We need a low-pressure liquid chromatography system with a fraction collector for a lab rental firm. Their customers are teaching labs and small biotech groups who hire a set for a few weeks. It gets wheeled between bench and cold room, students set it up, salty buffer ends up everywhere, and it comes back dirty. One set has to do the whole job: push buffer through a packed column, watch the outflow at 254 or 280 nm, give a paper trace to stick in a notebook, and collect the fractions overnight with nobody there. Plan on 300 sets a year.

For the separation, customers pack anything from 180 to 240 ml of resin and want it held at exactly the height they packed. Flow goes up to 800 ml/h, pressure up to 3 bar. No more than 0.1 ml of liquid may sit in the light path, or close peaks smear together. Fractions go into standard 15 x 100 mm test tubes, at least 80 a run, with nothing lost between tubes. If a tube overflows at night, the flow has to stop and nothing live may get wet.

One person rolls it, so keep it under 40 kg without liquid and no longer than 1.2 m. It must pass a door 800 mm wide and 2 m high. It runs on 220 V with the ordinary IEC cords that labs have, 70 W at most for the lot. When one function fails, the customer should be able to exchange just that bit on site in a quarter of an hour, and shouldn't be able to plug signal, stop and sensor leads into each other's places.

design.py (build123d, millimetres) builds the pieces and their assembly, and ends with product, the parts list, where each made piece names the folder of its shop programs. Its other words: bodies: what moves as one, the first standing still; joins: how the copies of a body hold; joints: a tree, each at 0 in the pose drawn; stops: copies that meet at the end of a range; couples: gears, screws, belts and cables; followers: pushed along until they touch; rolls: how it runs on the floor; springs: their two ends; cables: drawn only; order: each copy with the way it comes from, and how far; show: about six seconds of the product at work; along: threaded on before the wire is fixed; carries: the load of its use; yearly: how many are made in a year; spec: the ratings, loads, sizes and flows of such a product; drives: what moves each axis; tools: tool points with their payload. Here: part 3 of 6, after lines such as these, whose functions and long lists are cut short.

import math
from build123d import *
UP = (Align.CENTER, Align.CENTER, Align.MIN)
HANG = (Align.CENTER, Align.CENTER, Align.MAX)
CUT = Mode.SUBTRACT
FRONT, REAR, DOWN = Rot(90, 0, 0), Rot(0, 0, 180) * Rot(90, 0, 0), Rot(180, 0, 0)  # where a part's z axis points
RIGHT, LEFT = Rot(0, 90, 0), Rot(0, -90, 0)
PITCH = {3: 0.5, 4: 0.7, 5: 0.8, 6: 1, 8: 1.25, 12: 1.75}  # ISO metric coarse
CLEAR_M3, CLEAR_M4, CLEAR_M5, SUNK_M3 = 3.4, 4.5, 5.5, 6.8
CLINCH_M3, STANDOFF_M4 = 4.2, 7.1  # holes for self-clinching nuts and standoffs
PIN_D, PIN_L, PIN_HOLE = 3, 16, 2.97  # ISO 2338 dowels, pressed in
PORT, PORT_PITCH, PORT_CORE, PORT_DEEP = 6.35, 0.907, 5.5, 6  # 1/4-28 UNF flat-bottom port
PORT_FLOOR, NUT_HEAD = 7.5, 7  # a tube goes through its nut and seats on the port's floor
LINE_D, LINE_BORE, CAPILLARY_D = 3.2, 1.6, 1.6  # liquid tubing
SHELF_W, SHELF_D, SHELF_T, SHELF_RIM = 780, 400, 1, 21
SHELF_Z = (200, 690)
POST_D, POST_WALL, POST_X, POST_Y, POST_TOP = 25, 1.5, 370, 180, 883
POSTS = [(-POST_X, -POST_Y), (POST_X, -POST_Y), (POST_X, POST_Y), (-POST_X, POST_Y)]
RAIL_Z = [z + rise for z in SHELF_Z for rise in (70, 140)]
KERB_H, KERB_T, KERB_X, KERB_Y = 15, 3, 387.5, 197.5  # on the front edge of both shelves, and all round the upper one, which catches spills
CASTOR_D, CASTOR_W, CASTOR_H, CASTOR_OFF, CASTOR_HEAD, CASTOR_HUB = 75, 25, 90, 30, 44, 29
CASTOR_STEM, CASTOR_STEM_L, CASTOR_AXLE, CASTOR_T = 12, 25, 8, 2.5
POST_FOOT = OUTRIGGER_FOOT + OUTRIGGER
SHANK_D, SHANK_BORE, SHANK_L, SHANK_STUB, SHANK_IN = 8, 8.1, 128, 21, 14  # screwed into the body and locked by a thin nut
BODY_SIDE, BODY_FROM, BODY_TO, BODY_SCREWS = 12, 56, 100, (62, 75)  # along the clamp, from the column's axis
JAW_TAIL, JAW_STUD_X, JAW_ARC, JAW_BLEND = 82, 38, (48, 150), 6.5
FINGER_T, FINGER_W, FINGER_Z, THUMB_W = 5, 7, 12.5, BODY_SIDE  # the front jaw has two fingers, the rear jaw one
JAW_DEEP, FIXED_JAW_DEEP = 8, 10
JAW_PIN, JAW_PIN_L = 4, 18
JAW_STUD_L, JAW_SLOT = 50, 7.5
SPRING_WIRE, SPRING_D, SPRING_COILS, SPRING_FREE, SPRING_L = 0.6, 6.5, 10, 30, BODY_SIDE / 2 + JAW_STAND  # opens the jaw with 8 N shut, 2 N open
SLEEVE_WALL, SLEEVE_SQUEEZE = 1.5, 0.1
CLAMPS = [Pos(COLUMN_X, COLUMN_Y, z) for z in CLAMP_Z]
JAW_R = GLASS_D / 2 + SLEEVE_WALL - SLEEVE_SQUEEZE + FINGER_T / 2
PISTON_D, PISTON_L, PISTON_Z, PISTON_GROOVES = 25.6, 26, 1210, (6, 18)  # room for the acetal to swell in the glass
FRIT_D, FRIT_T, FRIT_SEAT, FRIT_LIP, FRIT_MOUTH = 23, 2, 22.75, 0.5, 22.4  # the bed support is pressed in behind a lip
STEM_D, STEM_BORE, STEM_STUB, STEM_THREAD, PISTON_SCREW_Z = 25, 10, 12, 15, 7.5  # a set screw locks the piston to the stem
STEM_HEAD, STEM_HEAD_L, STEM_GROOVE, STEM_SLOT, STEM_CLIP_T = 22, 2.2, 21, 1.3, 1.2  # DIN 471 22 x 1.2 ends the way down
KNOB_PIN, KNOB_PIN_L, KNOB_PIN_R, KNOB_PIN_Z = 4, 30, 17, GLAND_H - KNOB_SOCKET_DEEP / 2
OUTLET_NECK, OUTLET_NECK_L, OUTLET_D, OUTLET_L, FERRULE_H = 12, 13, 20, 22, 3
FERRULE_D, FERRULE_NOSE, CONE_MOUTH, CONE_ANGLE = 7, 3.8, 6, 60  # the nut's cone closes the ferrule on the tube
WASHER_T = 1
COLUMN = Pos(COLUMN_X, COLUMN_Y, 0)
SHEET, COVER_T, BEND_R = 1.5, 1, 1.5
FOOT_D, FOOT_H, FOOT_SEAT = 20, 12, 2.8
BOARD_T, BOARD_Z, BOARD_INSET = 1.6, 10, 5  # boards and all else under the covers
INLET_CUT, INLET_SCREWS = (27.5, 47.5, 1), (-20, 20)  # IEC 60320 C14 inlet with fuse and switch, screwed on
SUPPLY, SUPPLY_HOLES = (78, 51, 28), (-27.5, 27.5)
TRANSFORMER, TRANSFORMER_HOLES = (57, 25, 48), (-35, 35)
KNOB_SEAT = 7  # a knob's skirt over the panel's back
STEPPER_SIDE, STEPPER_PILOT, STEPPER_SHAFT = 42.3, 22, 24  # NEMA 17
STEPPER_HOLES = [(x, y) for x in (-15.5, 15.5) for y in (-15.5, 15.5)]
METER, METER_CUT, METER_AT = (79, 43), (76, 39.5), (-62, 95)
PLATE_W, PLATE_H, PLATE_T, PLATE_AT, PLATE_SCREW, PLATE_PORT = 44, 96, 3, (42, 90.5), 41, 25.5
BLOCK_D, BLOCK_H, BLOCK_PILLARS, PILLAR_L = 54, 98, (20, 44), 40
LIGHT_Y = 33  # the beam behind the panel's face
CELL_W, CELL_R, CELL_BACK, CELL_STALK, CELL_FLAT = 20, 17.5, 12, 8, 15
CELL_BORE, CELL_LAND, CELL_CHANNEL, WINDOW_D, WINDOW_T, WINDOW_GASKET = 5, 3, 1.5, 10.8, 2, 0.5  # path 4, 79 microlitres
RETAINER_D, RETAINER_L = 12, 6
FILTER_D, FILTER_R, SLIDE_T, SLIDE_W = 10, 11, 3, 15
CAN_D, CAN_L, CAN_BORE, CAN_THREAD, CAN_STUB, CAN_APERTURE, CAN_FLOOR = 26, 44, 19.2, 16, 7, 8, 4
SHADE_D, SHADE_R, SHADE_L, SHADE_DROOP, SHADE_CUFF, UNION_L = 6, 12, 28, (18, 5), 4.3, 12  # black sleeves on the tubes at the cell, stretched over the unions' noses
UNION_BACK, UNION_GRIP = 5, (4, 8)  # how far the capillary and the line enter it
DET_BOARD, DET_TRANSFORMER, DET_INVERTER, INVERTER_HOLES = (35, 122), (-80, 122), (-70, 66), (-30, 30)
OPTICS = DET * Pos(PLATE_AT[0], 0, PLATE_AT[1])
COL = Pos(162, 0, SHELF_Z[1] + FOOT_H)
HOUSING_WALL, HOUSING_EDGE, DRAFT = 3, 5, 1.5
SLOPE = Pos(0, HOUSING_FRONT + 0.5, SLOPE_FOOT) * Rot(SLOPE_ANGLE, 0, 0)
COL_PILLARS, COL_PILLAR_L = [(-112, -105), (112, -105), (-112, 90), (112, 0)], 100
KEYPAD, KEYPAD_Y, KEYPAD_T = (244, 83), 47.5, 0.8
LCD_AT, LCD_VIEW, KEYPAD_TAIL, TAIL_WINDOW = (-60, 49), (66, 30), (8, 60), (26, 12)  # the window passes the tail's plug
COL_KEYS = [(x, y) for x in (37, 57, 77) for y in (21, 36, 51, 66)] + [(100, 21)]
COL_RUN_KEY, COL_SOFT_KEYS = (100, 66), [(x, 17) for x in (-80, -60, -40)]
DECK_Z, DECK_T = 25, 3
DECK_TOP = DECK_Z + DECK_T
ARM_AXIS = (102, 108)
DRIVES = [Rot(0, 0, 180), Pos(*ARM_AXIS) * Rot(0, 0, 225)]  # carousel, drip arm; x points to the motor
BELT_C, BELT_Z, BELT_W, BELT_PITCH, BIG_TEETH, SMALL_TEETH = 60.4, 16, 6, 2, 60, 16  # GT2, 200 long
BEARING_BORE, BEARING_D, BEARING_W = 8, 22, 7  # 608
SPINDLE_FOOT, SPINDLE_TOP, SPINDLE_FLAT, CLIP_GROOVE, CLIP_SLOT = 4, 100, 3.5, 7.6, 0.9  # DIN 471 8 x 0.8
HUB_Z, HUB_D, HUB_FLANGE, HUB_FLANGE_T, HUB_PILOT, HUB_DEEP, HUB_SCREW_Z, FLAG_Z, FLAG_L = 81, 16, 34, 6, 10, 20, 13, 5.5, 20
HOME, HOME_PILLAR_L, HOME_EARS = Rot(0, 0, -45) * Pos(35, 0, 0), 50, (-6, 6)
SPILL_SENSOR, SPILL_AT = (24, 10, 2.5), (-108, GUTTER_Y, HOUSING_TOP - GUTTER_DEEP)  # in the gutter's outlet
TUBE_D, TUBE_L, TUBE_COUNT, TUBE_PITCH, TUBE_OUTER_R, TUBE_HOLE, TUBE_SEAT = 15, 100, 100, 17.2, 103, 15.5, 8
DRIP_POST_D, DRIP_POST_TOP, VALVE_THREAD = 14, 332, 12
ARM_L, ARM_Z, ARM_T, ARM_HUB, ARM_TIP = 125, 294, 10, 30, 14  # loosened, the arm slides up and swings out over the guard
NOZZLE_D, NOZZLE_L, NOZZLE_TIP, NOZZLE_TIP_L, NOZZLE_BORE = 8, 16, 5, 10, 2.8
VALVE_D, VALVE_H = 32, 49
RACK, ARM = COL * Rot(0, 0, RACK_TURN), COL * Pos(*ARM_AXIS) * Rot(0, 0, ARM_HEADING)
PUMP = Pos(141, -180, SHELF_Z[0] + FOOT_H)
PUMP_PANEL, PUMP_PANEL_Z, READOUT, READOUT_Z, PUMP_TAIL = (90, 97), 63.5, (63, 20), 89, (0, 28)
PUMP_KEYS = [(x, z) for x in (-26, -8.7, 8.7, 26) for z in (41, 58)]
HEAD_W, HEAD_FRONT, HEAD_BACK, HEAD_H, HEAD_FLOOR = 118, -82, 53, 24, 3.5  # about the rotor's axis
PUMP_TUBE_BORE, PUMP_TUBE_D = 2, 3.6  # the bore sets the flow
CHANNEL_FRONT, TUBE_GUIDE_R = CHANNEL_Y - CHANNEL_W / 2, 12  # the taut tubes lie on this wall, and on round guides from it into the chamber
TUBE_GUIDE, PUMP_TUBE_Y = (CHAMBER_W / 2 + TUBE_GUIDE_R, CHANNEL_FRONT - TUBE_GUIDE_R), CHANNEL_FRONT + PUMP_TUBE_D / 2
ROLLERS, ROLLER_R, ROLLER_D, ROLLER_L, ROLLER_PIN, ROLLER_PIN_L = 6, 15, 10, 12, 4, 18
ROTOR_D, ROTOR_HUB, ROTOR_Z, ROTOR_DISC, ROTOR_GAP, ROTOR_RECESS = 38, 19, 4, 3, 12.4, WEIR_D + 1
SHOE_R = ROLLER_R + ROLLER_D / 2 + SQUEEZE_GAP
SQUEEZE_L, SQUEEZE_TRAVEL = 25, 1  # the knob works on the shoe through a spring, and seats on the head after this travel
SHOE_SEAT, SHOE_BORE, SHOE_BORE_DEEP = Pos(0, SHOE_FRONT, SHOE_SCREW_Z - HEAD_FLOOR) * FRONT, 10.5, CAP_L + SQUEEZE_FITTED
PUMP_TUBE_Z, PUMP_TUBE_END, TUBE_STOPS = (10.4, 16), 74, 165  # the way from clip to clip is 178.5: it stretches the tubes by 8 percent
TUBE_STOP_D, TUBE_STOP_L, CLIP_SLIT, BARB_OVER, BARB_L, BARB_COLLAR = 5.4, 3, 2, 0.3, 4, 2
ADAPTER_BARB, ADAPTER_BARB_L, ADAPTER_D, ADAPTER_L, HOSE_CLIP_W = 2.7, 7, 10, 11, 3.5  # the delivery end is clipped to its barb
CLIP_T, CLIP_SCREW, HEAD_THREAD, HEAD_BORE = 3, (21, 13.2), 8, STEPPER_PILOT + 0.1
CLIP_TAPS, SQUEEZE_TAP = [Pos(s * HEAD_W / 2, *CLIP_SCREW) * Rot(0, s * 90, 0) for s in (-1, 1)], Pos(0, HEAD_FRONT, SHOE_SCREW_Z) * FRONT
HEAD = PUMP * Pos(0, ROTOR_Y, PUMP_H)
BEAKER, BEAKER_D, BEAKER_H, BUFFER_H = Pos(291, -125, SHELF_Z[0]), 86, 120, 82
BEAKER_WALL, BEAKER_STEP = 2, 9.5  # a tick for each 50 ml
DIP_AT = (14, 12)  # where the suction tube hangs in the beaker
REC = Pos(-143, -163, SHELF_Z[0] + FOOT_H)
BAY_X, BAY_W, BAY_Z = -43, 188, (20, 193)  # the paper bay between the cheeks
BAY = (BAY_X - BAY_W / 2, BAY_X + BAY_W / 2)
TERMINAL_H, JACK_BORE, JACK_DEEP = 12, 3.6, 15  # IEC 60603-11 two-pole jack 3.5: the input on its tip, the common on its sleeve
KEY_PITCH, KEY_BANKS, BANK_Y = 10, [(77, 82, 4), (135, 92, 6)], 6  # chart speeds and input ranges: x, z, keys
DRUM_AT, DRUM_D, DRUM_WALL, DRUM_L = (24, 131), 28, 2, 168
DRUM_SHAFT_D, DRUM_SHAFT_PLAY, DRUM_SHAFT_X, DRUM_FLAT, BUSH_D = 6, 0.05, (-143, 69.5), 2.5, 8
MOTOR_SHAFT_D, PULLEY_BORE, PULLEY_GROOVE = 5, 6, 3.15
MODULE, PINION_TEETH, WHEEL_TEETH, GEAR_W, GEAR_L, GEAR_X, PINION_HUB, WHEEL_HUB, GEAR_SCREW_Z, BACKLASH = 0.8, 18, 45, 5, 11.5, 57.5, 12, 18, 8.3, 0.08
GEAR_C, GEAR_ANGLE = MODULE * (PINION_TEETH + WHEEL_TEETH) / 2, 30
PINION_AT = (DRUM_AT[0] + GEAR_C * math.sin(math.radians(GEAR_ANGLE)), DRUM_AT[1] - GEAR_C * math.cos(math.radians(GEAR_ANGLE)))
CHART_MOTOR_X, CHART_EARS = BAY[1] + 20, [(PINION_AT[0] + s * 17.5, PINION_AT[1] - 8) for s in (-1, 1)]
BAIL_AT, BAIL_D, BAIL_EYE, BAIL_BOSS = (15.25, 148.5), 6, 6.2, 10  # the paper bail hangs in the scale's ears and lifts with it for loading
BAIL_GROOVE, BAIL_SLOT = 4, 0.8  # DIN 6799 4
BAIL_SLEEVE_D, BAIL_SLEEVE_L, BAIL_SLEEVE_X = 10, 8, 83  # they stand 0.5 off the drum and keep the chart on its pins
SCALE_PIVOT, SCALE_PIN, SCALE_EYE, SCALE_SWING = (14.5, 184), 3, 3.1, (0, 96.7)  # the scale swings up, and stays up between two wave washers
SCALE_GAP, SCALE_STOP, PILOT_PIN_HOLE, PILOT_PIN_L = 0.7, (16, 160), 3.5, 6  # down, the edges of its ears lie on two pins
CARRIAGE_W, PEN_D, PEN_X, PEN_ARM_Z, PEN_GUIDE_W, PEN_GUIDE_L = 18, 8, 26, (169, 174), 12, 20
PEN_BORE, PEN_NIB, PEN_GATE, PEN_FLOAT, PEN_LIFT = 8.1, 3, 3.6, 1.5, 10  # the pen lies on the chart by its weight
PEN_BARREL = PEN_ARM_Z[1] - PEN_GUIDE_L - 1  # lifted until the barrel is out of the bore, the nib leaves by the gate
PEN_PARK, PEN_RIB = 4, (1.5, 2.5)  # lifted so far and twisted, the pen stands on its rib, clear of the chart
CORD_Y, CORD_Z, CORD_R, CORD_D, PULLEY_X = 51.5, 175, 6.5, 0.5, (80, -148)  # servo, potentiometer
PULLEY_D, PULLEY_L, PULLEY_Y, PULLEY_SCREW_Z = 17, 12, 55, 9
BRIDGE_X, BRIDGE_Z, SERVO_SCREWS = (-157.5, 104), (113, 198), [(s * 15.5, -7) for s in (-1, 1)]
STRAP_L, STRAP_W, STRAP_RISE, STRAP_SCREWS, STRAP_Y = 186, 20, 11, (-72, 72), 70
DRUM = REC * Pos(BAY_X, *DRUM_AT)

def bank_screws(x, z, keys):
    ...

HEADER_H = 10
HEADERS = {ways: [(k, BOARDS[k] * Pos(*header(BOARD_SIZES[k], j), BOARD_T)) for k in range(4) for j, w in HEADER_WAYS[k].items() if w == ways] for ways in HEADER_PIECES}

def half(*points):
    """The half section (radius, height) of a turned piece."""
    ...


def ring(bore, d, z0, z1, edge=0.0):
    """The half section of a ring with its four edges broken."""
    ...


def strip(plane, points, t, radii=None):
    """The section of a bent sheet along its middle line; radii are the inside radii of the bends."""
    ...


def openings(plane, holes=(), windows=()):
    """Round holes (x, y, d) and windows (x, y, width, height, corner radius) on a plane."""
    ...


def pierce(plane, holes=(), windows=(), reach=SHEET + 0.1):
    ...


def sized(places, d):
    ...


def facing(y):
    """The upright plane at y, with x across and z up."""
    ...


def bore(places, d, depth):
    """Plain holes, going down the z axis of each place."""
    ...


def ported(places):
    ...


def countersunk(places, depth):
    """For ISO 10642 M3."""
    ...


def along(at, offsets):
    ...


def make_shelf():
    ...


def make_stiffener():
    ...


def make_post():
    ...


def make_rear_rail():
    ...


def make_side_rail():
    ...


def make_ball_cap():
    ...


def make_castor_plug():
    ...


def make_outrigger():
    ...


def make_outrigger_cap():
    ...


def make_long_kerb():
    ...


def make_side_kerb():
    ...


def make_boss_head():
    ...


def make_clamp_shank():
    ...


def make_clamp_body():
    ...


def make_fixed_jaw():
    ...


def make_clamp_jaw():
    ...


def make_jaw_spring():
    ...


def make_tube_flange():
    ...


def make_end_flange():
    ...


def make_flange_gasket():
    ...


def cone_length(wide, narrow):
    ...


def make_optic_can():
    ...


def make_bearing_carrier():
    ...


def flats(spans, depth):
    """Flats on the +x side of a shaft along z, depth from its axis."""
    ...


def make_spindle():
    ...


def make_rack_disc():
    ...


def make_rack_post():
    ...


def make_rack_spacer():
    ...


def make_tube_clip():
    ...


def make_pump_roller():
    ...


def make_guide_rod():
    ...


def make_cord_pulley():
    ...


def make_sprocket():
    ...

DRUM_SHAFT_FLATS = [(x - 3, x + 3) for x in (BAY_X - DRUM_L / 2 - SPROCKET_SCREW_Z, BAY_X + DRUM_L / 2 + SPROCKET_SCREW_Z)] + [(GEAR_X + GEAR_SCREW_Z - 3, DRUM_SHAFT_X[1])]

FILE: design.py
def make_drum_shaft():
    with BuildPart() as shaft:
        with Locations((0, 0, DRUM_SHAFT_X[0])):
            Cylinder((DRUM_SHAFT_D - DRUM_SHAFT_PLAY) / 2, DRUM_SHAFT_X[1] - DRUM_SHAFT_X[0], align=UP)
        chamfer(shaft.edges().filter_by(GeomType.CIRCLE), 0.4)
        flats(DRUM_SHAFT_FLATS, DRUM_FLAT)
    return shaft.part


def gear(teeth, hole, hub):
    """A spur gear with involute teeth of 20 degrees, a tooth on +x, and a hub with a set screw."""
    pitch = MODULE * teeth / 2
    base, root, tip = pitch * math.cos(math.radians(20)), pitch - 1.25 * MODULE, pitch + MODULE
    involute = lambda r: math.tan(math.acos(min(base / r, 1))) - math.acos(min(base / r, 1))
    point = lambda r, k, s: Vector(r, 0).rotate(Axis.Z, 360 * k / teeth + s * math.degrees((math.pi * MODULE / 2 - BACKLASH) / 2 / pitch + involute(pitch) - involute(r)))
    foot = max(base, root + 0.2)
    edges = []
    for k in range(teeth):
        for s in (-1, 1):
            edges += [Edge.make_line(point(root, k, s), point(foot, k, s)), Edge.make_three_point_arc(point(foot, k, s), point((foot + tip) / 2, k, s), point(tip, k, s))]
        edges += [Edge.make_line(point(tip, k, -1), point(tip, k, 1)), Edge.make_line(point(root, k, 1), point(root, k + 1, -1))]
    with BuildPart() as wheel:
        extrude(Face(Wire.combine(edges)[0]), amount=GEAR_W, dir=(0, 0, 1))
        Cylinder(hub / 2, GEAR_L, align=UP)
        Hole(hole / 2)
        bore([Pos(hub / 2, 0, GEAR_SCREW_Z) * RIGHT], 3, hub / 2)
    return wheel.part


def make_chart_pinion():
    return gear(PINION_TEETH, MOTOR_SHAFT_D, PINION_HUB)


def make_chart_wheel():
    return gear(WHEEL_TEETH, DRUM_SHAFT_D, WHEEL_HUB)


# ================================================================ standard parts
def turned(*points):
    with BuildPart() as part:
        revolve(half(*points))
    return part.part


def sleeve(hole, d, z0, z1, edge=0.0):
    with BuildPart() as part:
        revolve(ring(hole, d, z0, z1, edge))
    return part.part


def hexagon(flats_across, z0, z1, mode=Mode.ADD):
    with BuildSketch(Plane.XY.offset(z0)) as sketch:
        RegularPolygon(flats_across / 2, 6, major_radius=False)
    extrude(sketch.sketch, amount=z1 - z0, mode=mode)


def shank(d, length, tip=0.12):
    return [(0, -length), (d / 2 - tip * d, -length), (d / 2, tip * d - length), (d / 2, 0)]


def cross_recess(d, top):
    with Locations(Pos(0, 0, top), Pos(0, 0, top) * Rot(0, 0, 90)):
        Box(d * 0.9, d * 0.2, d * 0.4, align=HANG, mode=CUT)


def make_pan_screw(d, length):
    head, k = {3: (5.6, 2.4), 4: (8, 3.1), 2.9: (5.5, 2.4), 3.9: (7.4, 3.2)}[d]
    stem = shank(d, length) if d in PITCH else [(0, -length), (0.1 * d, -length), (d / 2, 0.8 * d - length), (d / 2, 0)]
    with BuildPart() as screw:
        revolve(half(*stem, (head / 2, 0), (head / 2, 0.45 * k), (0.3 * head, k), (0, k)))
        cross_recess(d, k)
    return screw.part


def make_sunk_screw(length):
    with BuildPart() as screw:
        revolve(half(*shank(3, length, 0.1)[:3], (1.5, -1.86), (3.36, 0), (0, 0)))
        hexagon(2, -1.3, 0, CUT)
    return screw.part


def make_button_screw(length):
    with BuildPart() as screw:
        revolve(half(*shank(3, length), (2.85, 0), (2.85, 0.25), (2.6, 0.66), (1.2, 1.65), (0, 1.65)))
        hexagon(2, 0.6, 1.65, CUT)
    return screw.part


def make_set_screw(d, length):
    with BuildPart() as screw:
        revolve(half(*shank(d, length), (0, 0)))
        hexagon(d / 2, -d / 2, 0, CUT)
    return screw.part


def make_thumb_screw(d, length, head, k):
    with BuildPart() as screw:
        revolve(half(*shank(d, length), (head / 2 - 0.5, 0), (head / 2, 0.5), (head / 2, k - 0.5), (head / 2 - 0.5, k), (0, k)))
        with PolarLocations(head / 2 + 0.2, 16):
            Cylinder(0.7, k, align=UP, mode=CUT)
    return screw.part


def make_hexagon_screw(d, length, flats_across, k):
    with BuildPart() as screw:
        revolve(half(*shank(d, length), (0, 0)))
        hexagon(flats_across, 0, k)
    return screw.part

def make_spring_pin(d, length):
    with BuildPart() as pin:  # its slot faces +x
        Cylinder(d / 2, length)
        chamfer(pin.edges().filter_by(GeomType.CIRCLE), 0.4)
        Hole(0.3 * d)
        Box(d, 0.6, length, align=(Align.MIN, Align.CENTER, Align.CENTER), mode=CUT)
    return pin.part


def make_disc(d, t):
    return turned((0, 0), (d / 2, 0), (d / 2, t), (0, t))


def make_dowel(d, length):
    return turned((0, 0), (0.4 * d, 0), (d / 2, 0.1 * d), (d / 2, length - 0.1 * d), (0.4 * d, length), (0, length))


def make_nut(d, flats_across, height):
    with BuildPart() as nut:
        hexagon(flats_across, 0, height)
        Hole(d / 2)
    return nut.part


def make_lock_nut(d, flats_across, height, collar):
    with BuildPart() as nut:  # with a nylon insert
        hexagon(flats_across, 0, height)
        revolve(half((0, height), (0.47 * flats_across, height), (0.4 * flats_across, collar), (0, collar)))
        Hole(d / 2)
    return nut.part


def make_wing_nut():
    with BuildPart() as nut:  # DIN 315 M4
        Cone(4, 3.2, 5.2, align=UP)
        with BuildSketch(Plane.XZ):
            Polygon((-3, 1.9), (3, 1.9), (10, 9.2), (6.8, 10.4), (2.5, 5.2), (-2.5, 5.2), (-6.8, 10.4), (-10, 9.2), align=None)
        extrude(amount=0.8, both=True)
        Hole(2)
    return nut.part


def make_stud(d, length=10):
    return turned((0, 0), (d / 2, 0), (d / 2, length - 0.12 * d), (0.38 * d, length), (0, length))


def make_clinch_nut():
    return turned((1.5, -0.9), (CLINCH_M3 / 2, -0.9), (CLINCH_M3 / 2, 0), (3.15, 0), (3.15, 1.5), (1.5, 1.5))


def make_pilot_pin():
    r, collar = SCALE_PIN / 2, (PILOT_PIN_HOLE + 0.08) / 2  # its collar is clinched into a reamed hole
    return turned((0, 0), (collar, 0), (collar, SHEET), (r, SHEET), (r, PILOT_PIN_L - 0.6), (r - 0.4, PILOT_PIN_L), (0, PILOT_PIN_L))


def make_e_clip():
    with BuildPart() as clip:  # open toward +x
        with BuildSketch():
            Circle(4.5)
            Circle(BAIL_GROOVE / 2, mode=CUT)
            Rectangle(5, 3.3, align=(Align.MIN, Align.CENTER), mode=CUT)
        extrude(amount=0.7)
    return clip.part


def make_pillar(d, flats_across, length):
    with BuildPart() as pillar:  # tapped below, with a threaded stud on top
        hexagon(flats_across, 0, length)
        Cylinder(d / 2, length + 6, align=UP)
        Cylinder(d / 2, 10, align=UP, mode=CUT)
    return pillar.part


def make_circlip():
    with BuildPart() as clip:
        with BuildSketch():
            with Locations((0, 0.3)):
                Circle(5)
            with Locations((0, -5)):
                Rectangle(6.6, 3.6)
            Circle(CLIP_GROOVE / 2, mode=CUT)
            with Locations((0, -5)):
                Rectangle(1.8, 6, mode=CUT)
        extrude(amount=0.8)
    return clip.part


def make_stem_clip():
    inner, lug, back = STEM_GROOVE / 2, 4.2, 2.8
    with BuildPart() as clip:  # its gap faces -y
        with BuildSketch():
            with Locations((0, 0.2 * back)):
                Circle(inner + 0.8 * back)
            Rectangle(11.6, inner + lug, align=(Align.CENTER, Align.MAX))
            Circle(inner + lug, mode=Mode.INTERSECT)
            Circle(inner, mode=CUT)
            Rectangle(3.6, inner + lug, align=(Align.CENTER, Align.MAX), mode=CUT)
            with Locations([(x, -12.1) for x in (-3.8, 3.8)]):
                Circle(1, mode=CUT)
        extrude(amount=STEM_CLIP_T)
    return clip.part


def make_bearing_outer_ring():
    return turned((6.45, 0.3), (9.2, 0.3), (9.2, 0), (BEARING_D / 2, 0), (BEARING_D / 2, BEARING_W), (9.2, BEARING_W), (9.2, BEARING_W - 0.3), (6.45, BEARING_W - 0.3))


def make_o_ring(hole, cord):
    with BuildPart() as seal:
        Torus((hole + cord) / 2, cord / 2)
    return seal.part


def make_foot():
    return turned((2.15, 0), (FOOT_D / 2, 0), (8.5, -FOOT_H), (4.5, -FOOT_H), (4.5, -FOOT_SEAT), (2.15, -FOOT_SEAT))


def make_earth_tag():
    with BuildPart() as tag:
        Cylinder(4, 0.8, align=UP)
        with Locations((7, 0, 0)):
            Box(10, 3.6, 0.8, align=UP)
        with Locations((11, 0, 0)):
            Box(6, 3.6, 3.6, align=UP)
        Hole(2.15)
    return tag.part


# ================================================================ bought units
def make_castor_head():
    r = CASTOR_HEAD / 2
    return turned((0, -9.9), (8.5, -9.9), (8.5, -7.9), (6, -7.9), (6, -5), (r, -5), (r, -2), (r - 2, 0), (CASTOR_STEM / 2, 0),
                  (CASTOR_STEM / 2, CASTOR_STEM_L - 1), (CASTOR_STEM / 2 - 1, CASTOR_STEM_L), (0, CASTOR_STEM_L))


def make_castor_fork(brake=False):
    top, axle, wide = -5.2, CASTOR_D / 2 - CASTOR_H, CASTOR_HUB + 2 * CASTOR_T
    with BuildPart() as fork:
        with BuildSketch(Plane.XY.offset(top)):
            Circle(CASTOR_HEAD / 2)
            Rectangle(38, wide)
            Circle(6.1, mode=CUT)
        extrude(amount=-CASTOR_T)
        for s in (-1, 1):
            with BuildSketch(facing(s * (CASTOR_HUB + CASTOR_T) / 2)) as leg:
                Polygon((-19, top), (-19, top - 10), (CASTOR_OFF - 6, axle - 10), (CASTOR_OFF + 12, axle - 10), (CASTOR_OFF + 9, axle + 16), (19, top), align=None)
                fillet(leg.vertices().group_by(Axis.Y)[0], 8)
            extrude(amount=CASTOR_T / 2, both=True)
        if brake:  # the pedal, released
            extrude(strip(Plane.XZ, [(17, top - CASTOR_T / 2), (46, top - CASTOR_T / 2 - 3), (70, axle + 22), (80, axle + 23)], CASTOR_T, (14, 3)), amount=CASTOR_HUB / 2, both=True)
        with Locations(Pos(CASTOR_OFF, 0, axle) * FRONT):
            Cylinder(CASTOR_AXLE * 0.85, wide + 6.4)
            Cylinder(CASTOR_AXLE * 0.85, CASTOR_HUB, mode=CUT)
            Cylinder(CASTOR_AXLE / 2, CASTOR_HUB)
    return fork.part


def make_castor_wheel():
    with BuildPart() as wheel, Locations(Pos(CASTOR_OFF, 0, CASTOR_D / 2 - CASTOR_H) * FRONT):
        Cylinder(CASTOR_D / 2, CASTOR_W)
        fillet(wheel.edges().filter_by(GeomType.CIRCLE), 5)
        Cylinder(CASTOR_D * 0.37, CASTOR_W, mode=CUT)
        Cylinder(CASTOR_D * 0.37, CASTOR_W / 2)
        Cylinder(CASTOR_AXLE * 1.15, CASTOR_HUB - 0.4)
        Cylinder(CASTOR_AXLE / 2 + 0.1, CASTOR_HUB, mode=CUT)
    return wheel.part


def make_finger_sleeve(width):
    with BuildPart() as skin:
        with BuildSketch(Plane.XZ.rotated((0, 0, JAW_ARC[0]))), Locations((JAW_R, 0)):
            RectangleRounded(FINGER_T + 2 * SLEEVE_WALL, width + 2 * SLEEVE_WALL, 1)
            Rectangle(FINGER_T, width, mode=CUT)
        revolve(revolution_arc=JAW_ARC[1] - JAW_ARC[0] + 7)
    return skin.part


def make_tube_nut(tube):
    r = (tube + 0.1) / 2
    with BuildPart() as nut:  # its ferrule bears on the port's floor
        revolve(half((r, -PORT_FLOOR), (2.6, -PORT_FLOOR), (2.6, -PORT_DEEP + 0.5), (PORT / 2, -PORT_DEEP + 0.5), (PORT / 2, 1), (4.4, 1), (4.4, NUT_HEAD), (r, NUT_HEAD)))
    return nut.part


def make_ferrule():
    return turned((LINE_D / 2, 0), (FERRULE_D / 2, 0), (FERRULE_D / 2, FERRULE_H - cone_length(FERRULE_D, CONE_MOUTH)),
                  *[(d / 2, FERRULE_H + cone_length(CONE_MOUTH, FERRULE_NOSE)) for d in (FERRULE_NOSE, LINE_D)])


def make_hose_adapter():
    crest, tip, neck = -HOSE_CLIP_W - 1, PUMP_TUBE_BORE / 2 - 0.1, PUMP_TUBE_BORE / 2 + 0.1
    with BuildPart() as adapter:
        revolve(half((0.5, -ADAPTER_BARB_L), (tip, -ADAPTER_BARB_L), (ADAPTER_BARB / 2, crest), (neck, crest), (neck, 0), (2.2, 0), (2.2, 1), (ADAPTER_D / 2, 2), (ADAPTER_D / 2, ADAPTER_L), (0.5, ADAPTER_L)))
        ported([Pos(0, 0, ADAPTER_L)])
    return adapter.part


def make_hose_clip():
    with BuildPart() as clip:  # its ear is pinched shut
        with BuildSketch():
            Circle(PUMP_TUBE_D / 2 + 0.3)
            with Locations((0, -PUMP_TUBE_D / 2 - 1)):
                Rectangle(2, 2)
            Circle(PUMP_TUBE_D / 2 - 0.1, mode=CUT)
        extrude(amount=HOSE_CLIP_W)
    return clip.part


def make_shade_sleeve():
    with BuildPart() as shade:  # leaves the union's nose along z and turns toward -x
        with BuildLine(Plane.XZ) as path:
            CenterArc((-SHADE_R, 0), SHADE_R, 0, 90)
            Line((-SHADE_R, SHADE_R), (-SHADE_R - SHADE_L, SHADE_R))
        with BuildSketch():
            Circle(SHADE_D / 2)
            Circle(LINE_D / 2 + 0.2, mode=CUT)
        sweep(path=path.wire())
        revolve(ring(SHADE_CUFF, SHADE_D + 1.2, -4, 1))
    return shade.part


def make_tube_connector():
    pump_barb, line_barb = [[(2.2, 0), (d / 2, 0), (d / 2, 1.5), ((d + BARB_OVER) / 2, 1.5), (d / 2 - 0.1, BARB_L), (0.5, BARB_L)] for d in (PUMP_TUBE_BORE, LINE_BORE)]
    return turned(*[(r, -z) for r, z in pump_barb[::-1]], *[(r, z + BARB_COLLAR) for r, z in line_barb])


def make_union():
    with BuildPart() as union:
        revolve(half((0, -UNION_BACK), (3, -UNION_BACK), (3, 0), (4, 0), (4, 7), (2.5, 8), (2.5, UNION_L), (0, UNION_L)))
        hexagon(10, 0, 3)
        Hole(0.5)
        bore([Pos(0, 0, -UNION_BACK) * DOWN], CAPILLARY_D + 0.1, UNION_GRIP[0])
        bore([Pos(0, 0, UNION_L)], LINE_D + 0.1, UNION_GRIP[1])
    return union.part


def make_retainer():
    with BuildPart() as retainer:
        Cylinder(RETAINER_D / 2, RETAINER_L - 1, align=HANG)
        Cylinder(WINDOW_D / 2, RETAINER_L, align=HANG)
        hexagon(6, -RETAINER_L, 0, CUT)
    return retainer.part


def make_lamp():
    return turned((0, CAN_FLOOR + 2), (4, CAN_FLOOR + 2), (6, CAN_FLOOR + 4), (6, 30), (9.5, 30), (9.5, CAN_L + 6), (0, CAN_L + 6))


def make_photomultiplier():
    return turned((0, CAN_FLOOR), (9.5, CAN_FLOOR), (9.5, CAN_L + 9), (0, CAN_L + 9))


def make_panel_meter():
    with BuildPart() as meter:
        Box(*METER, 2.5, align=UP)
        Box(METER_CUT[0] - 0.3, METER_CUT[1] - 0.3, 16, align=HANG)
        with Locations((0, 0, 2.5)):
            Box(METER[0] - 10, METER[1] - 12, 0.8, align=HANG, mode=CUT)
        for s in (-1, 1):  # a spring arm with a barb at each side, behind the coated panel
            x = s * (METER_CUT[0] - 0.3) / 2
            with Locations((x - s * 1.75, 0, -1)):
                Box(1.5, METER_CUT[1], 13, align=HANG, mode=CUT)
            with BuildSketch(Plane.XZ):
                Polygon((x, -SHEET - 0.2), (x + s * 0.7, -SHEET - 0.2), (x, -SHEET - 5), align=None)
            extrude(amount=6, both=True)
    return meter.part


def make_potentiometer(d=16.5, depth=8.5):
    with BuildPart() as body:
        Cylinder(d / 2, depth, align=HANG)
        Cylinder(3.5, 6.5, align=UP)
        with Locations([(x, -d / 2 - 3, -4) for x in (-4, 0, 4)]):
            Box(2, 10, 0.5)
        Cylinder(2.53, 6.5, align=UP, mode=CUT)
    return body.part


def make_potentiometer_shaft():
    with BuildPart() as shaft:
        revolve(half((0, 0.1), (2.5, 0.1), (2.5, 6.7), (3, 6.7), (3, 19.6), (2.6, 20), (0, 20)))
        flats([(10, 20)], 1.5)
    return shaft.part


def make_knob(d):
    with BuildPart() as knob:
        revolve(half((0, KNOB_SEAT), (d / 2, KNOB_SEAT), (d / 2, KNOB_SEAT + 2), (d / 2 - 1, KNOB_SEAT + 3), (d / 2 - 1.5, 21), (d / 2 - 2.2, 22), (0, 22)))
        with PolarLocations(d / 2 - 0.8, 10), Locations((0, 0, KNOB_SEAT + 3)):
            Cylinder(0.9, 12, align=UP, mode=CUT)
        with Locations((0, 0, 22)):  # the index
            Box(0.8, d / 2, 0.4, align=(Align.CENTER, Align.MIN, Align.MAX), mode=CUT)
        with BuildSketch(Plane.XY.offset(10)):  # D shaft, 6 mm
            Circle(3)
            with Locations((3.5, 0)):
                Rectangle(4, 8, mode=CUT)
        extrude(amount=10, mode=CUT)
        Cylinder(3, 10, align=UP, mode=CUT)
    return knob.part


def panel_bush():
    Cylinder(3.5, 7, align=HANG)
    Cylinder(2.6, 13, align=HANG)


def make_pilot_lamp():
    with BuildPart() as lamp:
        revolve(half((0, 0), (4.5, 0), (4.5, 2), (3, 2), (2.6, 4), (1.2, 5), (0, 5)))
        panel_bush()
    return lamp.part


def make_toggle():
    with BuildPart() as toggle:
        revolve(half((0, 0), (5, 0), (5, 2), (3, 2), (3, 5), (1.2, 5), (1.8, 14), (0, 15)))
        panel_bush()
    return toggle.part


def make_power_key():
    with BuildPart() as key:
        extrude(openings(Plane.XY, windows=[(0, 0, 10, 19, 1.5)]), amount=7)
        panel_bush()
    return key.part


def make_input_terminal():
    with BuildPart() as terminal:
        revolve(half((0, 0), (6, 0), (6, 3), (5, 3), (5, TERMINAL_H), (0, TERMINAL_H)))
        panel_bush()
        bore([Pos(0, 0, TERMINAL_H)], JACK_BORE, JACK_DEEP)
    return terminal.part


def make_key_bank(keys):
    with BuildPart() as bank:
        Box(11, keys * KEY_PITCH + 21, 1, align=HANG)
        Box(11, keys * KEY_PITCH + 4, 7, align=HANG)
        extrude(openings(Plane.XY, windows=[(0, KEY_PITCH * (k - (keys - 1) / 2), 7.5, 7.5, 1) for k in range(keys)]), amount=BANK_Y + 7)
        pierce(Plane.XY, sized(bank_screws(0, 0, keys), CLEAR_M3))
    return bank.part


def make_strap_handle():
    a = STRAP_L / 2 - 38
    with BuildPart() as strap:
        with BuildSketch(Plane.XZ):
            with BuildLine():
                ThreePointArc((-a, 0), (0, STRAP_RISE), (a, 0))
                Polyline((a, 0), (STRAP_L / 2, 0), (STRAP_L / 2, 3), (STRAP_L / 2 - 3, 6), (a, 6))
                ThreePointArc((a, 6), (0, STRAP_RISE + 4), (-a, 6))
                Polyline((-a, 6), (3 - STRAP_L / 2, 6), (-STRAP_L / 2, 3), (-STRAP_L / 2, 0), (-a, 0))
            make_face()
        extrude(amount=STRAP_W / 2, both=True)
        pierce(Plane.XY, [(x, 0, CLEAR_M4) for x in STRAP_SCREWS], reach=6)
    return strap.part


def make_gx_socket():
    return turned((0, -10), (3.5, -10), (3.5, -6.5), (6, -6.5), (6, -2), (7.5, -2), (7.5, 0), (6, 0), (6, 9.5), (4.8, 9.5), (4.8, 2), (0, 2))


def make_gx_plug():
    return turned((0, 2.2), (4.7, 2.2), (4.7, 9.5), (6, 9.5), (6, 4.5), (7.5, 4.5), (7.5, 13), (6, 13), (6, 26), (4, 29), (0, 29))


def make_header(ways):
    with BuildPart() as plug:
        Box(2.5 * ways + 2.4, 5.75, 7, align=UP)
        Box(2.5 * ways + 0.6, 4.1, HEADER_H, align=UP)
    return plug.part


def make_power_supply():
    length, width, height = SUPPLY
    with BuildPart() as supply:
        Box(*SUPPLY, align=UP)
        with Locations((length / 2 - 7, 0, 14)):
            Box(14, width, height, align=UP, mode=CUT)
        with Locations([(length / 2 - 7, 7.62 * k, 14) for k in range(-2, 3)]):  # L, N, earth, minus, plus
            Cylinder(2.8, 2, align=UP)
        bore([Pos(x - 7, y, height) for x in range(-24, 25, 12) for y in (-15, -5, 5, 15)], 4, 1)
        bore([Pos(x, 0, 0) * DOWN for x in SUPPLY_HOLES], 3, 3)
    return supply.part


def make_transformer():
    width, stack, height = TRANSFORMER
    with BuildPart() as transformer:
        Box(*TRANSFORMER, align=UP)
        with Locations((0, 0, height / 2)):
            Box(width * 2 / 3, stack + 20, height * 0.6)
        Box(2 * TRANSFORMER_HOLES[1] + 12, stack - 5, 1, align=UP)
        pierce(Plane.XY, sized(along((0, 0), TRANSFORMER_HOLES), CLEAR_M4))
    return transformer.part


def make_lamp_inverter():
    with BuildPart() as inverter:
        Box(50, 28, 18, align=UP)
        Box(2 * INVERTER_HOLES[1] + 10, 12, 2, align=UP)
        pierce(Plane.XY, sized(along((0, 0), INVERTER_HOLES), CLEAR_M3), reach=2)
    return inverter.part


def make_stepper(length):
    with BuildPart() as motor:
        Box(STEPPER_SIDE, STEPPER_SIDE, length, align=HANG)
        chamfer(motor.edges().filter_by(Axis.Z), 4.5)
        Cylinder(STEPPER_PILOT / 2, 2, align=UP)
        with Locations((0, -STEPPER_SIDE / 2 - 3, 5 - length)):  # keyed socket for the lead
            Box(14, 6, 6)
        bore([Pos(0, 0, 2)], 5.2, 9)
        bore([Pos(x, y, 0) for x, y in STEPPER_HOLES], 3, 4.5)
    return motor.part


def make_stepper_shaft():
    with BuildPart() as shaft:
        revolve(half((0, -6.8), (2.5, -6.8), (2.5, STEPPER_SHAFT - 0.3), (2.2, STEPPER_SHAFT), (0, STEPPER_SHAFT)))
        flats([(STEPPER_SHAFT - 15, STEPPER_SHAFT)], 2)
    return shaft.part


def tooth_radius(teeth):
    return teeth * BELT_PITCH / 2 / math.pi - 0.254


def make_timing_pulley(teeth, hole, hub, hub_l, rim, screw):
    with BuildPart() as pulley:  # the middle of the teeth lies on z = 0
        with BuildSketch():
            Circle(tooth_radius(teeth))
            with PolarLocations(tooth_radius(teeth) - 0.1, teeth):
                Circle(0.62, mode=CUT)
        extrude(amount=3.5, both=True)
        with Locations((0, 0, -4), (0, 0, 4)):
            Cylinder(rim / 2, 1)
        with Locations((0, 0, -4.5)):
            Cylinder(hub / 2, hub_l, align=HANG)
        Hole(hole / 2)
        bore([Pos(hub / 2, 0, -4.5 - hub_l / 2) * RIGHT], screw, hub / 2)
    return pulley.part


def make_timing_belt():
    lean = math.asin((tooth_radius(BIG_TEETH) - tooth_radius(SMALL_TEETH)) / BELT_C)
    with BuildPart() as belt:
        with BuildSketch():
            for out, mode in ((0.63, Mode.ADD), (0, CUT)):
                big, small = tooth_radius(BIG_TEETH) + out, tooth_radius(SMALL_TEETH) + out
                a, b = (big * math.sin(lean), big * math.cos(lean)), (BELT_C + small * math.sin(lean), small * math.cos(lean))
                with BuildLine():
                    Line(a, b)
                    ThreePointArc(b, (BELT_C + small, 0), (b[0], -b[1]))
                    Line((b[0], -b[1]), (a[0], -a[1]))
                    ThreePointArc((a[0], -a[1]), (-big, 0), a)
                make_face(mode=mode)
            with Locations([(a[0] + s * math.cos(lean), side * (a[1] - s * math.sin(lean))) for s in range(8, 54, BELT_PITCH) for side in (-1, 1)]):
                Circle(0.55)
        extrude(amount=BELT_W / 2, both=True)
    return belt.part


def make_home_switch():
    with BuildPart() as switch:  # a slotted optical switch; its ear lies on z = 0 and its slot opens toward -x
        with BuildSketch(Plane.XZ):
            Polygon((4, 0), (4, 2), (-4, 2), (-4, 15), (-16, 15), (-16, 11), (-9, 11), (-9, 6), (-16, 6), (-16, 0), align=None)
        extrude(amount=3.5, both=True)
        Box(8, HOME_EARS[1] - HOME_EARS[0] + 8, 2, align=UP)
        pierce(Plane.XY, [(0, y, 3.2) for y in HOME_EARS], reach=2)
    return switch.part


def make_keypad():
    with BuildPart() as keypad:
        extrude(openings(Plane.XY, windows=[(0, KEYPAD_Y, *KEYPAD, 3)]), amount=KEYPAD_T)
        keys = [(x, y, 12, 10, 2) for x, y in COL_KEYS] + [(x, y, 11, 7, 2) for x, y in COL_SOFT_KEYS] + [(*COL_RUN_KEY, 15, 14, 2), (*LCD_AT, 83, 45, 3)]
        extrude(openings(Plane.XY, windows=keys), amount=KEYPAD_T + 1)
        pierce(Plane.XY, windows=[(*LCD_AT, *LCD_VIEW, 1)], reach=2)
    return keypad.part


def make_display(width, height):
    with BuildPart() as display:
        Box(width, height, 6, align=HANG)
        with Locations((0, 0, -6)):
            Box(width + 6, height + 4, 1.6, align=HANG)
    return display.part


def make_pump_keypad():
    with BuildPart() as keypad:
        extrude(openings(Plane.XY, windows=[(0, PUMP_PANEL_Z, *PUMP_PANEL, 3)]), amount=KEYPAD_T)
        extrude(openings(Plane.XY, windows=[(x, z, 11, 10, 3) for x, z in PUMP_KEYS] + [(0, READOUT_Z, READOUT[0] + 5, READOUT[1] + 5, 2)]), amount=KEYPAD_T + 1)
        pierce(Plane.XY, windows=[(0, READOUT_Z, *READOUT, 1)], reach=2)
    return keypad.part


def make_test_tube():
    r = TUBE_D / 2
    with BuildPart() as tube:
        with BuildSketch(Plane.XZ):
            with BuildLine():
                CenterArc((0, r), r, -90, 90)
                Polyline((r, r), (r, TUBE_L), (r - 1, TUBE_L), (r - 1, r))
                CenterArc((0, r), r - 1, -90, 90)
                Line((0, 0), (0, 1))
            make_face()
        revolve()
    return tube.part


def make_stop_valve():
    r = VALVE_D / 2
    with BuildPart() as valve:
        revolve(half(*shank(6, 9), (r - 2, 0), (r, 2), (r, VALVE_H - 18), (r - 2, VALVE_H - 18), (r - 2, VALVE_H - 14), (r, VALVE_H - 14), (r, VALVE_H - 5), (r - 4, VALVE_H),
                     (2.5, VALVE_H), (2.5, VALVE_H + 9), (1.5, VALVE_H + 10), (0, VALVE_H + 10)))  # the pin on top opens it by hand
        pierce(Plane.YZ, [(0, VALVE_H - 9, LINE_D + 0.8)], reach=r)  # the tube is pinched here
    return valve.part


def make_drop_sensor():
    with BuildPart() as sensor:
        extrude(openings(Plane.XY, windows=[(0, 0, 16, 12, 3)]), amount=16)
        Hole(NOZZLE_TIP / 2)
        bore([Pos(0, 0, 16)], 9, 9)  # the drop falls through the beam here
    return sensor.part


def make_spill_sensor():
    with BuildPart() as sensor:  # the lead leaves its potted end toward -x
        Box(*SPILL_SENSOR[:2], 0.8, align=UP)
        with Locations((3 - SPILL_SENSOR[0] / 2, 0, 0)):
            Box(6, 6, SPILL_SENSOR[2], align=UP)
    return sensor.part


def make_pump_tube():
    r, turn = SHOE_R - PUMP_TUBE_D / 2, TUBE_GUIDE_R + PUMP_TUBE_D / 2
    leave = math.degrees(math.acos((r + turn) / math.hypot(*TUBE_GUIDE)) - math.atan2(TUBE_GUIDE[1], TUBE_GUIDE[0]))  # where it leaves the rollers for a guide
    with BuildPart() as tube:
        with BuildLine() as path:
            track = CenterArc((0, 0), r, -leave, 2 * leave - 180)
            for s, end in ((1, track @ 0), (-1, track @ 1)):
                guide = CenterArc((s * TUBE_GUIDE[0], TUBE_GUIDE[1]), turn, 90, s * (90 - leave))
                Line(guide @ 1, end)
                Line((s * PUMP_TUBE_END, PUMP_TUBE_Y), guide @ 0)
        with BuildSketch(Plane.YZ.offset(PUMP_TUBE_END)), Locations((PUMP_TUBE_Y, 0)):
            Circle(PUMP_TUBE_D / 2)
            Circle(PUMP_TUBE_BORE / 2, mode=CUT)
        sweep(path=path.wire())
        for s in (-1, 1):  # the stops
            with BuildSketch(Plane.YZ.offset(s * (HEAD_W / 2 + CLIP_T))), Locations((PUMP_TUBE_Y, 0)):
                Circle(TUBE_STOP_D / 2)
                Circle(PUMP_TUBE_D / 3, mode=CUT)
            extrude(amount=s * TUBE_STOP_L)
    return tube.part


def make_beaker():
    r = BEAKER_D / 2
    with BuildPart() as beaker:
        for wall, mode in ((0, Mode.ADD), (BEAKER_WALL, CUT)):
            revolve(half((0, wall), (r - 3 - wall / 2, wall), (r - wall, 3 + wall / 2), (r - wall, BEAKER_H - 6), (r + 3 - wall, BEAKER_H), (0, BEAKER_H)), mode=mode)
            for x, z, size in ((r - 8, BEAKER_H - 22, 6), (r, BEAKER_H, 11)):  # the spout
                with BuildSketch(Plane.XY.offset(z)), Locations((x, 0)):
                    Circle(size - wall)
            loft(mode=mode)
        for k in range(2, 11):  # the graduation, 100 to 500 ml
            arc = 10 if k % 2 else 20
            with BuildSketch(Plane.XZ.rotated((0, 0, -90 - arc / 2))), Locations((r, BEAKER_WALL + k * BEAKER_STEP)):
                Rectangle(0.4, 0.8)
            revolve(revolution_arc=arc, mode=CUT)
    return beaker.part


def make_buffer():
    r = BEAKER_D / 2 - BEAKER_WALL
    with BuildPart() as liquid:
        revolve(half((0, BEAKER_WALL), (r - 2, BEAKER_WALL), (r, BEAKER_WALL + 2), (r, BUFFER_H), (0, BUFFER_H)))
        bore([Pos(*DIP_AT, BUFFER_H)], LINE_D + 1, BUFFER_H - 15)
    return liquid.part


def make_pen():
    tip, barrel, cap = DRUM_AT[1] + DRUM_D / 2 + 0.05, PEN_BARREL, PEN_ARM_Z[1] + PEN_FLOAT  # the chart lies under the tip
    with BuildPart() as pen:
        revolve(half((0, tip), (0.4, tip), (PEN_NIB / 2, tip + 5), (PEN_NIB / 2, barrel), (PEN_D / 2, barrel), (PEN_D / 2, cap), (5, cap), (5, cap + 4), (0, cap + 4)))
        with Locations((0, 0, PEN_ARM_Z[1] - PEN_PARK)):  # the rib runs in the gate
            Box(PEN_D / 2 + PEN_RIB[0], PEN_RIB[1], PEN_PARK + PEN_FLOAT + 4, align=(Align.MIN, Align.CENTER, Align.MIN))
    return pen.part


def make_servo_motor():
    with BuildPart() as motor:
        with Locations((0, -7)):
            Cylinder(18.5, 22, align=HANG)
            Cylinder(17.25, 52.8, align=HANG)
        Cylinder(6, 6, align=UP)
        bore([Pos(0, 0, 6)], 6.1, 12)
        bore([Pos(x, y, 0) for x, y in SERVO_SCREWS], 3, 5.5)
    return motor.part


def make_servo_shaft():
    with BuildPart() as shaft:
        revolve(half((0, -5.9), (3, -5.9), (3, 20.6), (2.6, 21), (0, 21)))
        flats([(9, 21)], 2.5)
    return shaft.part


def make_chart_motor():
    with BuildPart() as motor:
        with Locations((0, -8)):
            Cylinder(14, 19, align=HANG)
            with Locations((0, -12)):
                Box(14.6, 10, 16, align=HANG)
        with BuildSketch(), Locations((0, -8)):
            SlotOverall(42, 7)
        extrude(amount=-0.8)
        Cylinder(4.5, 1.5, align=UP)
        bore([Pos(0, 0, 1.5)], 5.1, 6)
        pierce(Plane.XY, [(s * 17.5, -8, 4.2) for s in (-1, 1)])
    return motor.part


def make_chart_motor_shaft():
    with BuildPart() as shaft:
        revolve(half((0, -4.4), (2.5, -4.4), (2.5, 10), (0, 10)))
        with Locations((3.5, 0, 4), (-3.5, 0, 4)):
            Box(4, 6, 6, align=UP, mode=CUT)
    return shaft.part


# ---------------------------------------------------------------- mains inlet with fuse and switch
INLET_W = 50  # overall width
INLET_H = 51.5  # overall height
INLET_CORE = 31  # width of the flange without its screw lugs
INLET_T = 3  # flange thickness
INLET_CUT_W = 27.5  # cut-out width
INLET_CUT_H = 47.5  # cut-out height
INLET_CUT_R = 2  # largest corner radius of the cut-out
INLET_INLET_Y = -13.5  # middle of the inlet from the middle of the cut-out
INLET_FUSE_Y = [0.3]  # middle of the fuse drawer; none without a fuse
INLET_SWITCH_Y = 14  # middle of the switch
INLET_TILT = 9  # the rocker's tilt to either side
INLET_BEHIND = 24  # depth of the body behind the panel's outside
INLET_TAB = 4.8  # tab width, 0.8 thick
INLET_TAB_L = 8  # tab length


def make_inlet_inlet():
    floor = INLET_T - 16.5  # the pins stand on it
    with BuildPart() as inlet:
        with BuildSketch():
            RectangleRounded(INLET_CORE, INLET_H, 2)
            for x in INLET_SCREWS:
                with Locations((x, 0)):
                    Circle(INLET_W / 2 - abs(x))
            make_hull()
        extrude(amount=INLET_T)
        with BuildSketch():
            RectangleRounded(INLET_CUT_W - 0.4, INLET_CUT_H - 0.4, INLET_CUT_R + 0.3)
        extrude(amount=-INLET_BEHIND)
        with BuildSketch(Plane.XY.offset(INLET_T)):
            with Locations((0, INLET_INLET_Y)):
                Polygon((-12.3, -8.3), (12.3, -8.3), (12.3, 3.3), (7.3, 8.3), (-7.3, 8.3), (-12.3, 3.3), align=None)
        extrude(amount=-16.5, mode=Mode.SUBTRACT)
        with Locations((-7, INLET_INLET_Y - 2, floor - 0.5), (7, INLET_INLET_Y - 2, floor - 0.5), (0, INLET_INLET_Y + 2, floor - 0.5)):
            Box(2, 4, 15.5, align=(Align.CENTER, Align.CENTER, Align.MIN))
        with Locations((-7, INLET_INLET_Y - 2, -INLET_BEHIND), (7, INLET_INLET_Y - 2, -INLET_BEHIND), (0, INLET_INLET_Y + 2, -INLET_BEHIND), *[(x, INLET_SWITCH_Y + y, -INLET_BEHIND) for x in (-4, 4) for y in (-3.5, 3.5)]):
            Box(0.8, INLET_TAB, 2 * INLET_TAB_L)
        with Locations((0, INLET_SWITCH_Y, INLET_T)):
            Box(19.2, 13, 18, mode=Mode.SUBTRACT)  # the rocker's well
        countersunk([Pos(x, 0, INLET_T) for x in INLET_SCREWS], INLET_T)
        for y in INLET_FUSE_Y:
            with BuildSketch(Plane.XY.offset(INLET_T)):
                with Locations((0, y)):
                    Rectangle(24, 8)
                    Rectangle(23, 7, mode=Mode.SUBTRACT)
                with Locations((0, y - 3)):
                    Rectangle(7, 2)  # notch to pull the drawer out
            extrude(amount=-1.5, mode=Mode.SUBTRACT)
    return inlet.part


def make_inlet_rocker():
    with BuildPart() as rocker:
        with BuildSketch(Plane.XZ):
            Polygon((-8.8, 3.2), (0, 1.8), (8.8, 3.2), (8.2, -3), (-8.2, -3), align=None)
        extrude(amount=6.3, both=True)
    return rocker.part.moved(Location((0, INLET_SWITCH_Y, INLET_T - 1), (0, -INLET_TILT, 0)))


# ================================================================ the assembly
JAWS = [clamp * DOWN for clamp in CLAMPS]
JAW_STUDS = [clamp * Pos(JAW_STUD_X, BODY_SIDE / 2, 0) * FRONT for clamp in CLAMPS]  # on the rear jaw's inner face
WING_NUTS = [place * Pos(0, 0, SPRING_L + JAW_DEEP) for place in JAW_STUDS]
PLUNGER = COLUMN * Pos(0, 0, PISTON_Z + PISTON_L)
CELL_SLIDE = OPTICS * Pos(-CELL_W / 2, LIGHT_Y - FILTER_R, 0) * LEFT
CELL_PLATE = OPTICS * FRONT
UNIONS = [CELL_PLATE * Pos(0, s * PLATE_PORT, PLATE_T) for s in (1, -1)]
SHADES = [place * Pos(0, 0, UNION_L) * Rot(0, 0, droop) for place, droop in zip(UNIONS, SHADE_DROOP)]
COL_DRIVES = [COL * drive for drive in DRIVES]
SPINDLES = (RACK, ARM)
ROTOR = HEAD * Pos(0, 0, ROTOR_Z)
PUMP_ENDS = [HEAD * Pos(s * PUMP_TUBE_END, PUMP_TUBE_Y, PUMP_TUBE_Z[0]) * Rot(0, s * 90, 0) for s in (1, -1)]  # suction, delivery
ADAPTER, PISTON_PORT = PUMP_ENDS[1] * Pos(0, 0, ADAPTER_L), PLUNGER * Pos(0, 0, STEM_STUB)
SQUEEZE_KNOB, SPRING_CAP = HEAD * SQUEEZE_TAP * Pos(0, 0, SQUEEZE_TRAVEL), HEAD * Pos(0, 0, HEAD_FLOOR) * SHOE_SEAT
SCALE_PINS = [REC * Pos(BAY_X + s * (BAY_W / 2 + SHEET), y, z) * Rot(0, -s * 90, 0) for s in (-1, 1) for y, z in (SCALE_PIVOT, SCALE_STOP)]
BAIL = REC * Pos(BAY_X, *BAIL_AT) * RIGHT
SPROCKETS = [DRUM * Pos(s * DRUM_L / 2, 0, 0) * Rot(0, 90, 0) * Rot(0, 0, 90) * turn for s, turn in ((-1, DOWN), (1, Rot(0, 0, 0)))]
DRUM_SHAFT = REC * Pos(0, *DRUM_AT) * RIGHT * Rot(0, 0, 90)  # its flats face the rear
WHEEL = REC * Pos(GEAR_X, *DRUM_AT) * RIGHT * Rot(0, 0, 90)
PINION_TURN = GEAR_ANGLE + 180 + 180 / PINION_TEETH - (90 - GEAR_ANGLE) % (360 / WHEEL_TEETH) * WHEEL_TEETH / PINION_TEETH - 8 * 360 / PINION_TEETH
PINION = REC * Pos(GEAR_X, *PINION_AT) * RIGHT * Rot(0, 0, PINION_TURN)

CORD_PULLEYS = [REC * Pos(x, PULLEY_Y, CORD_Z) * FRONT * Rot(0, 0, 90) for x in PULLEY_X]
BANKS = [REC * Pos(x, BANK_Y, z) * FRONT for x, z, _ in KEY_BANKS]
BANK_POSTS = [REC * Pos(x, 0, z) * REAR for bank in KEY_BANKS for x, z in bank_screws(*bank)]
NOZZLE, VALVE = ARM * Pos(ARM_L, 0, ARM_Z) * DOWN, COL * Pos(*ARM_AXIS, DRIP_POST_TOP)
HOME_SWITCHES = [drive * HOME * Pos(0, 0, DECK_TOP + HOME_PILLAR_L) for drive in COL_DRIVES]
COL_DISPLAY, PUMP_DISPLAY = COL * SLOPE * Pos(LCD_AT[0], LCD_AT[1] - 2, -HOUSING_WALL), PUMP * Pos(0, SHEET, READOUT_Z) * FRONT

if __name__ == "__main__":
    pan = {size: make_pan_screw(*size) for size in ((3, 4), (3, 5), (3, 6), (3, 8), (3, 10), (3, 16), (3, 35), (4, 8), (4, 12), (2.9, 6.5), (3.9, 9.5))}
    grub = {size: make_set_screw(*size) for size in ((3, 4), (3, 5), (3, 6), (3, 10), (3, FLAG_L), (4, 4), (4, 5), (4, 6), (4, 8), (5, 5))}
    shelf, stiffener, post, rear_rail, side_rail = make_shelf(), make_stiffener(), make_post(), make_rear_rail(), make_side_rail()
    outrigger, outrigger_cap, long_kerb, side_kerb = make_outrigger(), make_outrigger_cap(), make_long_kerb(), make_side_kerb()
    ball, castor_plug, castor_head, castor_wheel = make_ball_cap(), make_castor_plug(), make_castor_head(), make_castor_wheel()
    castor_fork, brake_fork = make_castor_fork(), make_castor_fork(brake=True)
    boss, boss_screw, clamp_shank, clamp_body, jaw = make_boss_head(), make_thumb_screw(5, 12, 20, 4), make_clamp_shank(), make_clamp_body(), make_clamp_jaw()
    fixed_jaw, finger_sleeve, thumb_sleeve, jaw_spring = make_fixed_jaw(), make_finger_sleeve(FINGER_W), make_finger_sleeve(THUMB_W), make_jaw_spring()
    shank_nut, dowel, jaw_stud, wing_nut, clinch_nut = make_nut(SHANK_D, 13, 4), make_dowel(PIN_D, PIN_L), make_hexagon_screw(4, JAW_STUD_L, 7, 2.8), make_wing_nut(), make_clinch_nut()
    tube_flange, end_flange, gasket, bolt, flange_nut = make_tube_flange(), make_end_flange(), make_flange_gasket(), make_hexagon_screw(5, 55, 8, 3.5), make_nut(5, 8, 4.7)
    washer, o_ring, frit = sleeve(5.3, 10, 0, WASHER_T), make_o_ring(22, 2), make_disc(FRIT_D, FRIT_T)
    jaw_pin, knob_pin, tube_nut, line_nut = make_dowel(JAW_PIN, JAW_PIN_L), make_spring_pin(KNOB_PIN, KNOB_PIN_L), make_tube_nut(CAPILLARY_D), make_tube_nut(LINE_D)
    foot, board_post, inlet, rocker = make_foot(), sleeve(3, CLINCH_M3, 0, BOARD_Z), make_inlet_inlet(), make_inlet_rocker()
    stud, lock_nut, earth_tag = {d: make_stud(d) for d in (3, 4)}, {3: make_lock_nut(3, 5.5, 2.4, 4), 4: make_lock_nut(4, 7, 3.2, 5)}, make_earth_tag()
    gx_socket, gx_nut, gx_plug, supply, transformer = make_gx_socket(), make_nut(12, 14, 2), make_gx_plug(), make_power_supply(), make_transformer()
    headers = {ways: make_header(ways) for ways in HEADERS}
    pot, pot_shaft, bush_nut, large_knob, small_knob = make_potentiometer(), make_potentiometer_shaft(), make_nut(7, 10, 2.5), make_knob(20), make_knob(13)
    can, retainer, union, block_pillar = make_optic_can(), make_retainer(), make_union(), make_pillar(4, 7, PILLAR_L)
    window, window_gasket = make_disc(WINDOW_D, WINDOW_T), sleeve(CELL_BORE, WINDOW_D, 0, WINDOW_GASKET)
    uv_filter, sunk = make_disc(FILTER_D, 2.5), {length: make_sunk_screw(length) for length in (8, 10)}
    can_ring, shade, button_screw = make_o_ring(19, 1.5), make_shade_sleeve(), make_button_screw(5)
    deck_post, carrier, spindle, circlip = sleeve(4, STANDOFF_M4, 0, DECK_Z), make_bearing_carrier(), make_spindle(), make_circlip()
    inner_ring, outer_ring = sleeve(BEARING_BORE, 12.5, 0, BEARING_W), make_bearing_outer_ring()
    stepper, stepper_shaft, belt = make_stepper(34), make_stepper_shaft(), make_timing_belt()
    big_pulley, small_pulley = make_timing_pulley(BIG_TEETH, 8, 20, 7, 42, 4), make_timing_pulley(SMALL_TEETH, 5, 13, 6, 13, 3)
    home_pillar, home_switch, housing_pillar, insert = make_pillar(3, 5.5, HOME_PILLAR_L), make_home_switch(), make_pillar(4, 7, COL_PILLAR_L), sleeve(4, 5, -8, 0)
    rack_disc, rack_post, rack_spacer, test_tube = make_rack_disc(), make_rack_post(), make_rack_spacer(), make_test_tube()
    roller, roller_pin, pump_tube, tube_clip = make_pump_roller(), make_dowel(ROLLER_PIN, ROLLER_PIN_L), make_pump_tube(), make_tube_clip()
    bail_sleeve, e_clip = sleeve(BAIL_D, BAIL_SLEEVE_D, -BAIL_SLEEVE_L / 2, BAIL_SLEEVE_L / 2), make_e_clip()
    pilot_pin, wave_washer = make_pilot_pin(), sleeve(3.2, 7, 0, 0.5)
    guide_rod, sprocket, cord_pulley, toggle = make_guide_rod(), make_sprocket(), make_cord_pulley(), make_toggle()
    small_insert = sleeve(3, 4, -5.7, 0)
    bush = turned((3, 1), (6, 1), (6, 0), (BUSH_D / 2, 0), (BUSH_D / 2, -3), (3, -3))
    bank_post, chart_post = sleeve(3, CLINCH_M3, 0, BANK_Y), sleeve(3, CLINCH_M3, 0, CHART_MOTOR_X - BAY[1])

    assembly = Compound(children=[
        *[Pos(0, 0, z) * shelf for z in SHELF_Z],  # Shelf
        *[Pos(0, 0, z - SHELF_T) * stiffener for z in SHELF_Z],  # Stiffener
        *[Pos(x, y, POST_FOOT) * post for x, y in POSTS],  # Post
        *[Pos(0, POST_Y, z) * rear_rail for z in RAIL_Z],  # Rear rail
        *[Pos(x, 0, z) * Rot(0, 0, 90) * side_rail for z in RAIL_Z for x in (-POST_X, POST_X)],  # Side rail
        *[Pos(x, y, POST_TOP) * ball for x, y in POSTS[:3]],  # Ball cap
        *[Pos(0, s * (KERB_Y - KERB_T / 2), z) * long_kerb for s, z in ((-1, SHELF_Z[0]), (-1, SHELF_Z[1]), (1, SHELF_Z[1]))],  # Long kerb
        *[Pos(s * (KERB_X - KERB_T / 2), 0, SHELF_Z[1]) * Rot(0, 0, 90) * side_kerb for s in (-1, 1)],  # Side kerb
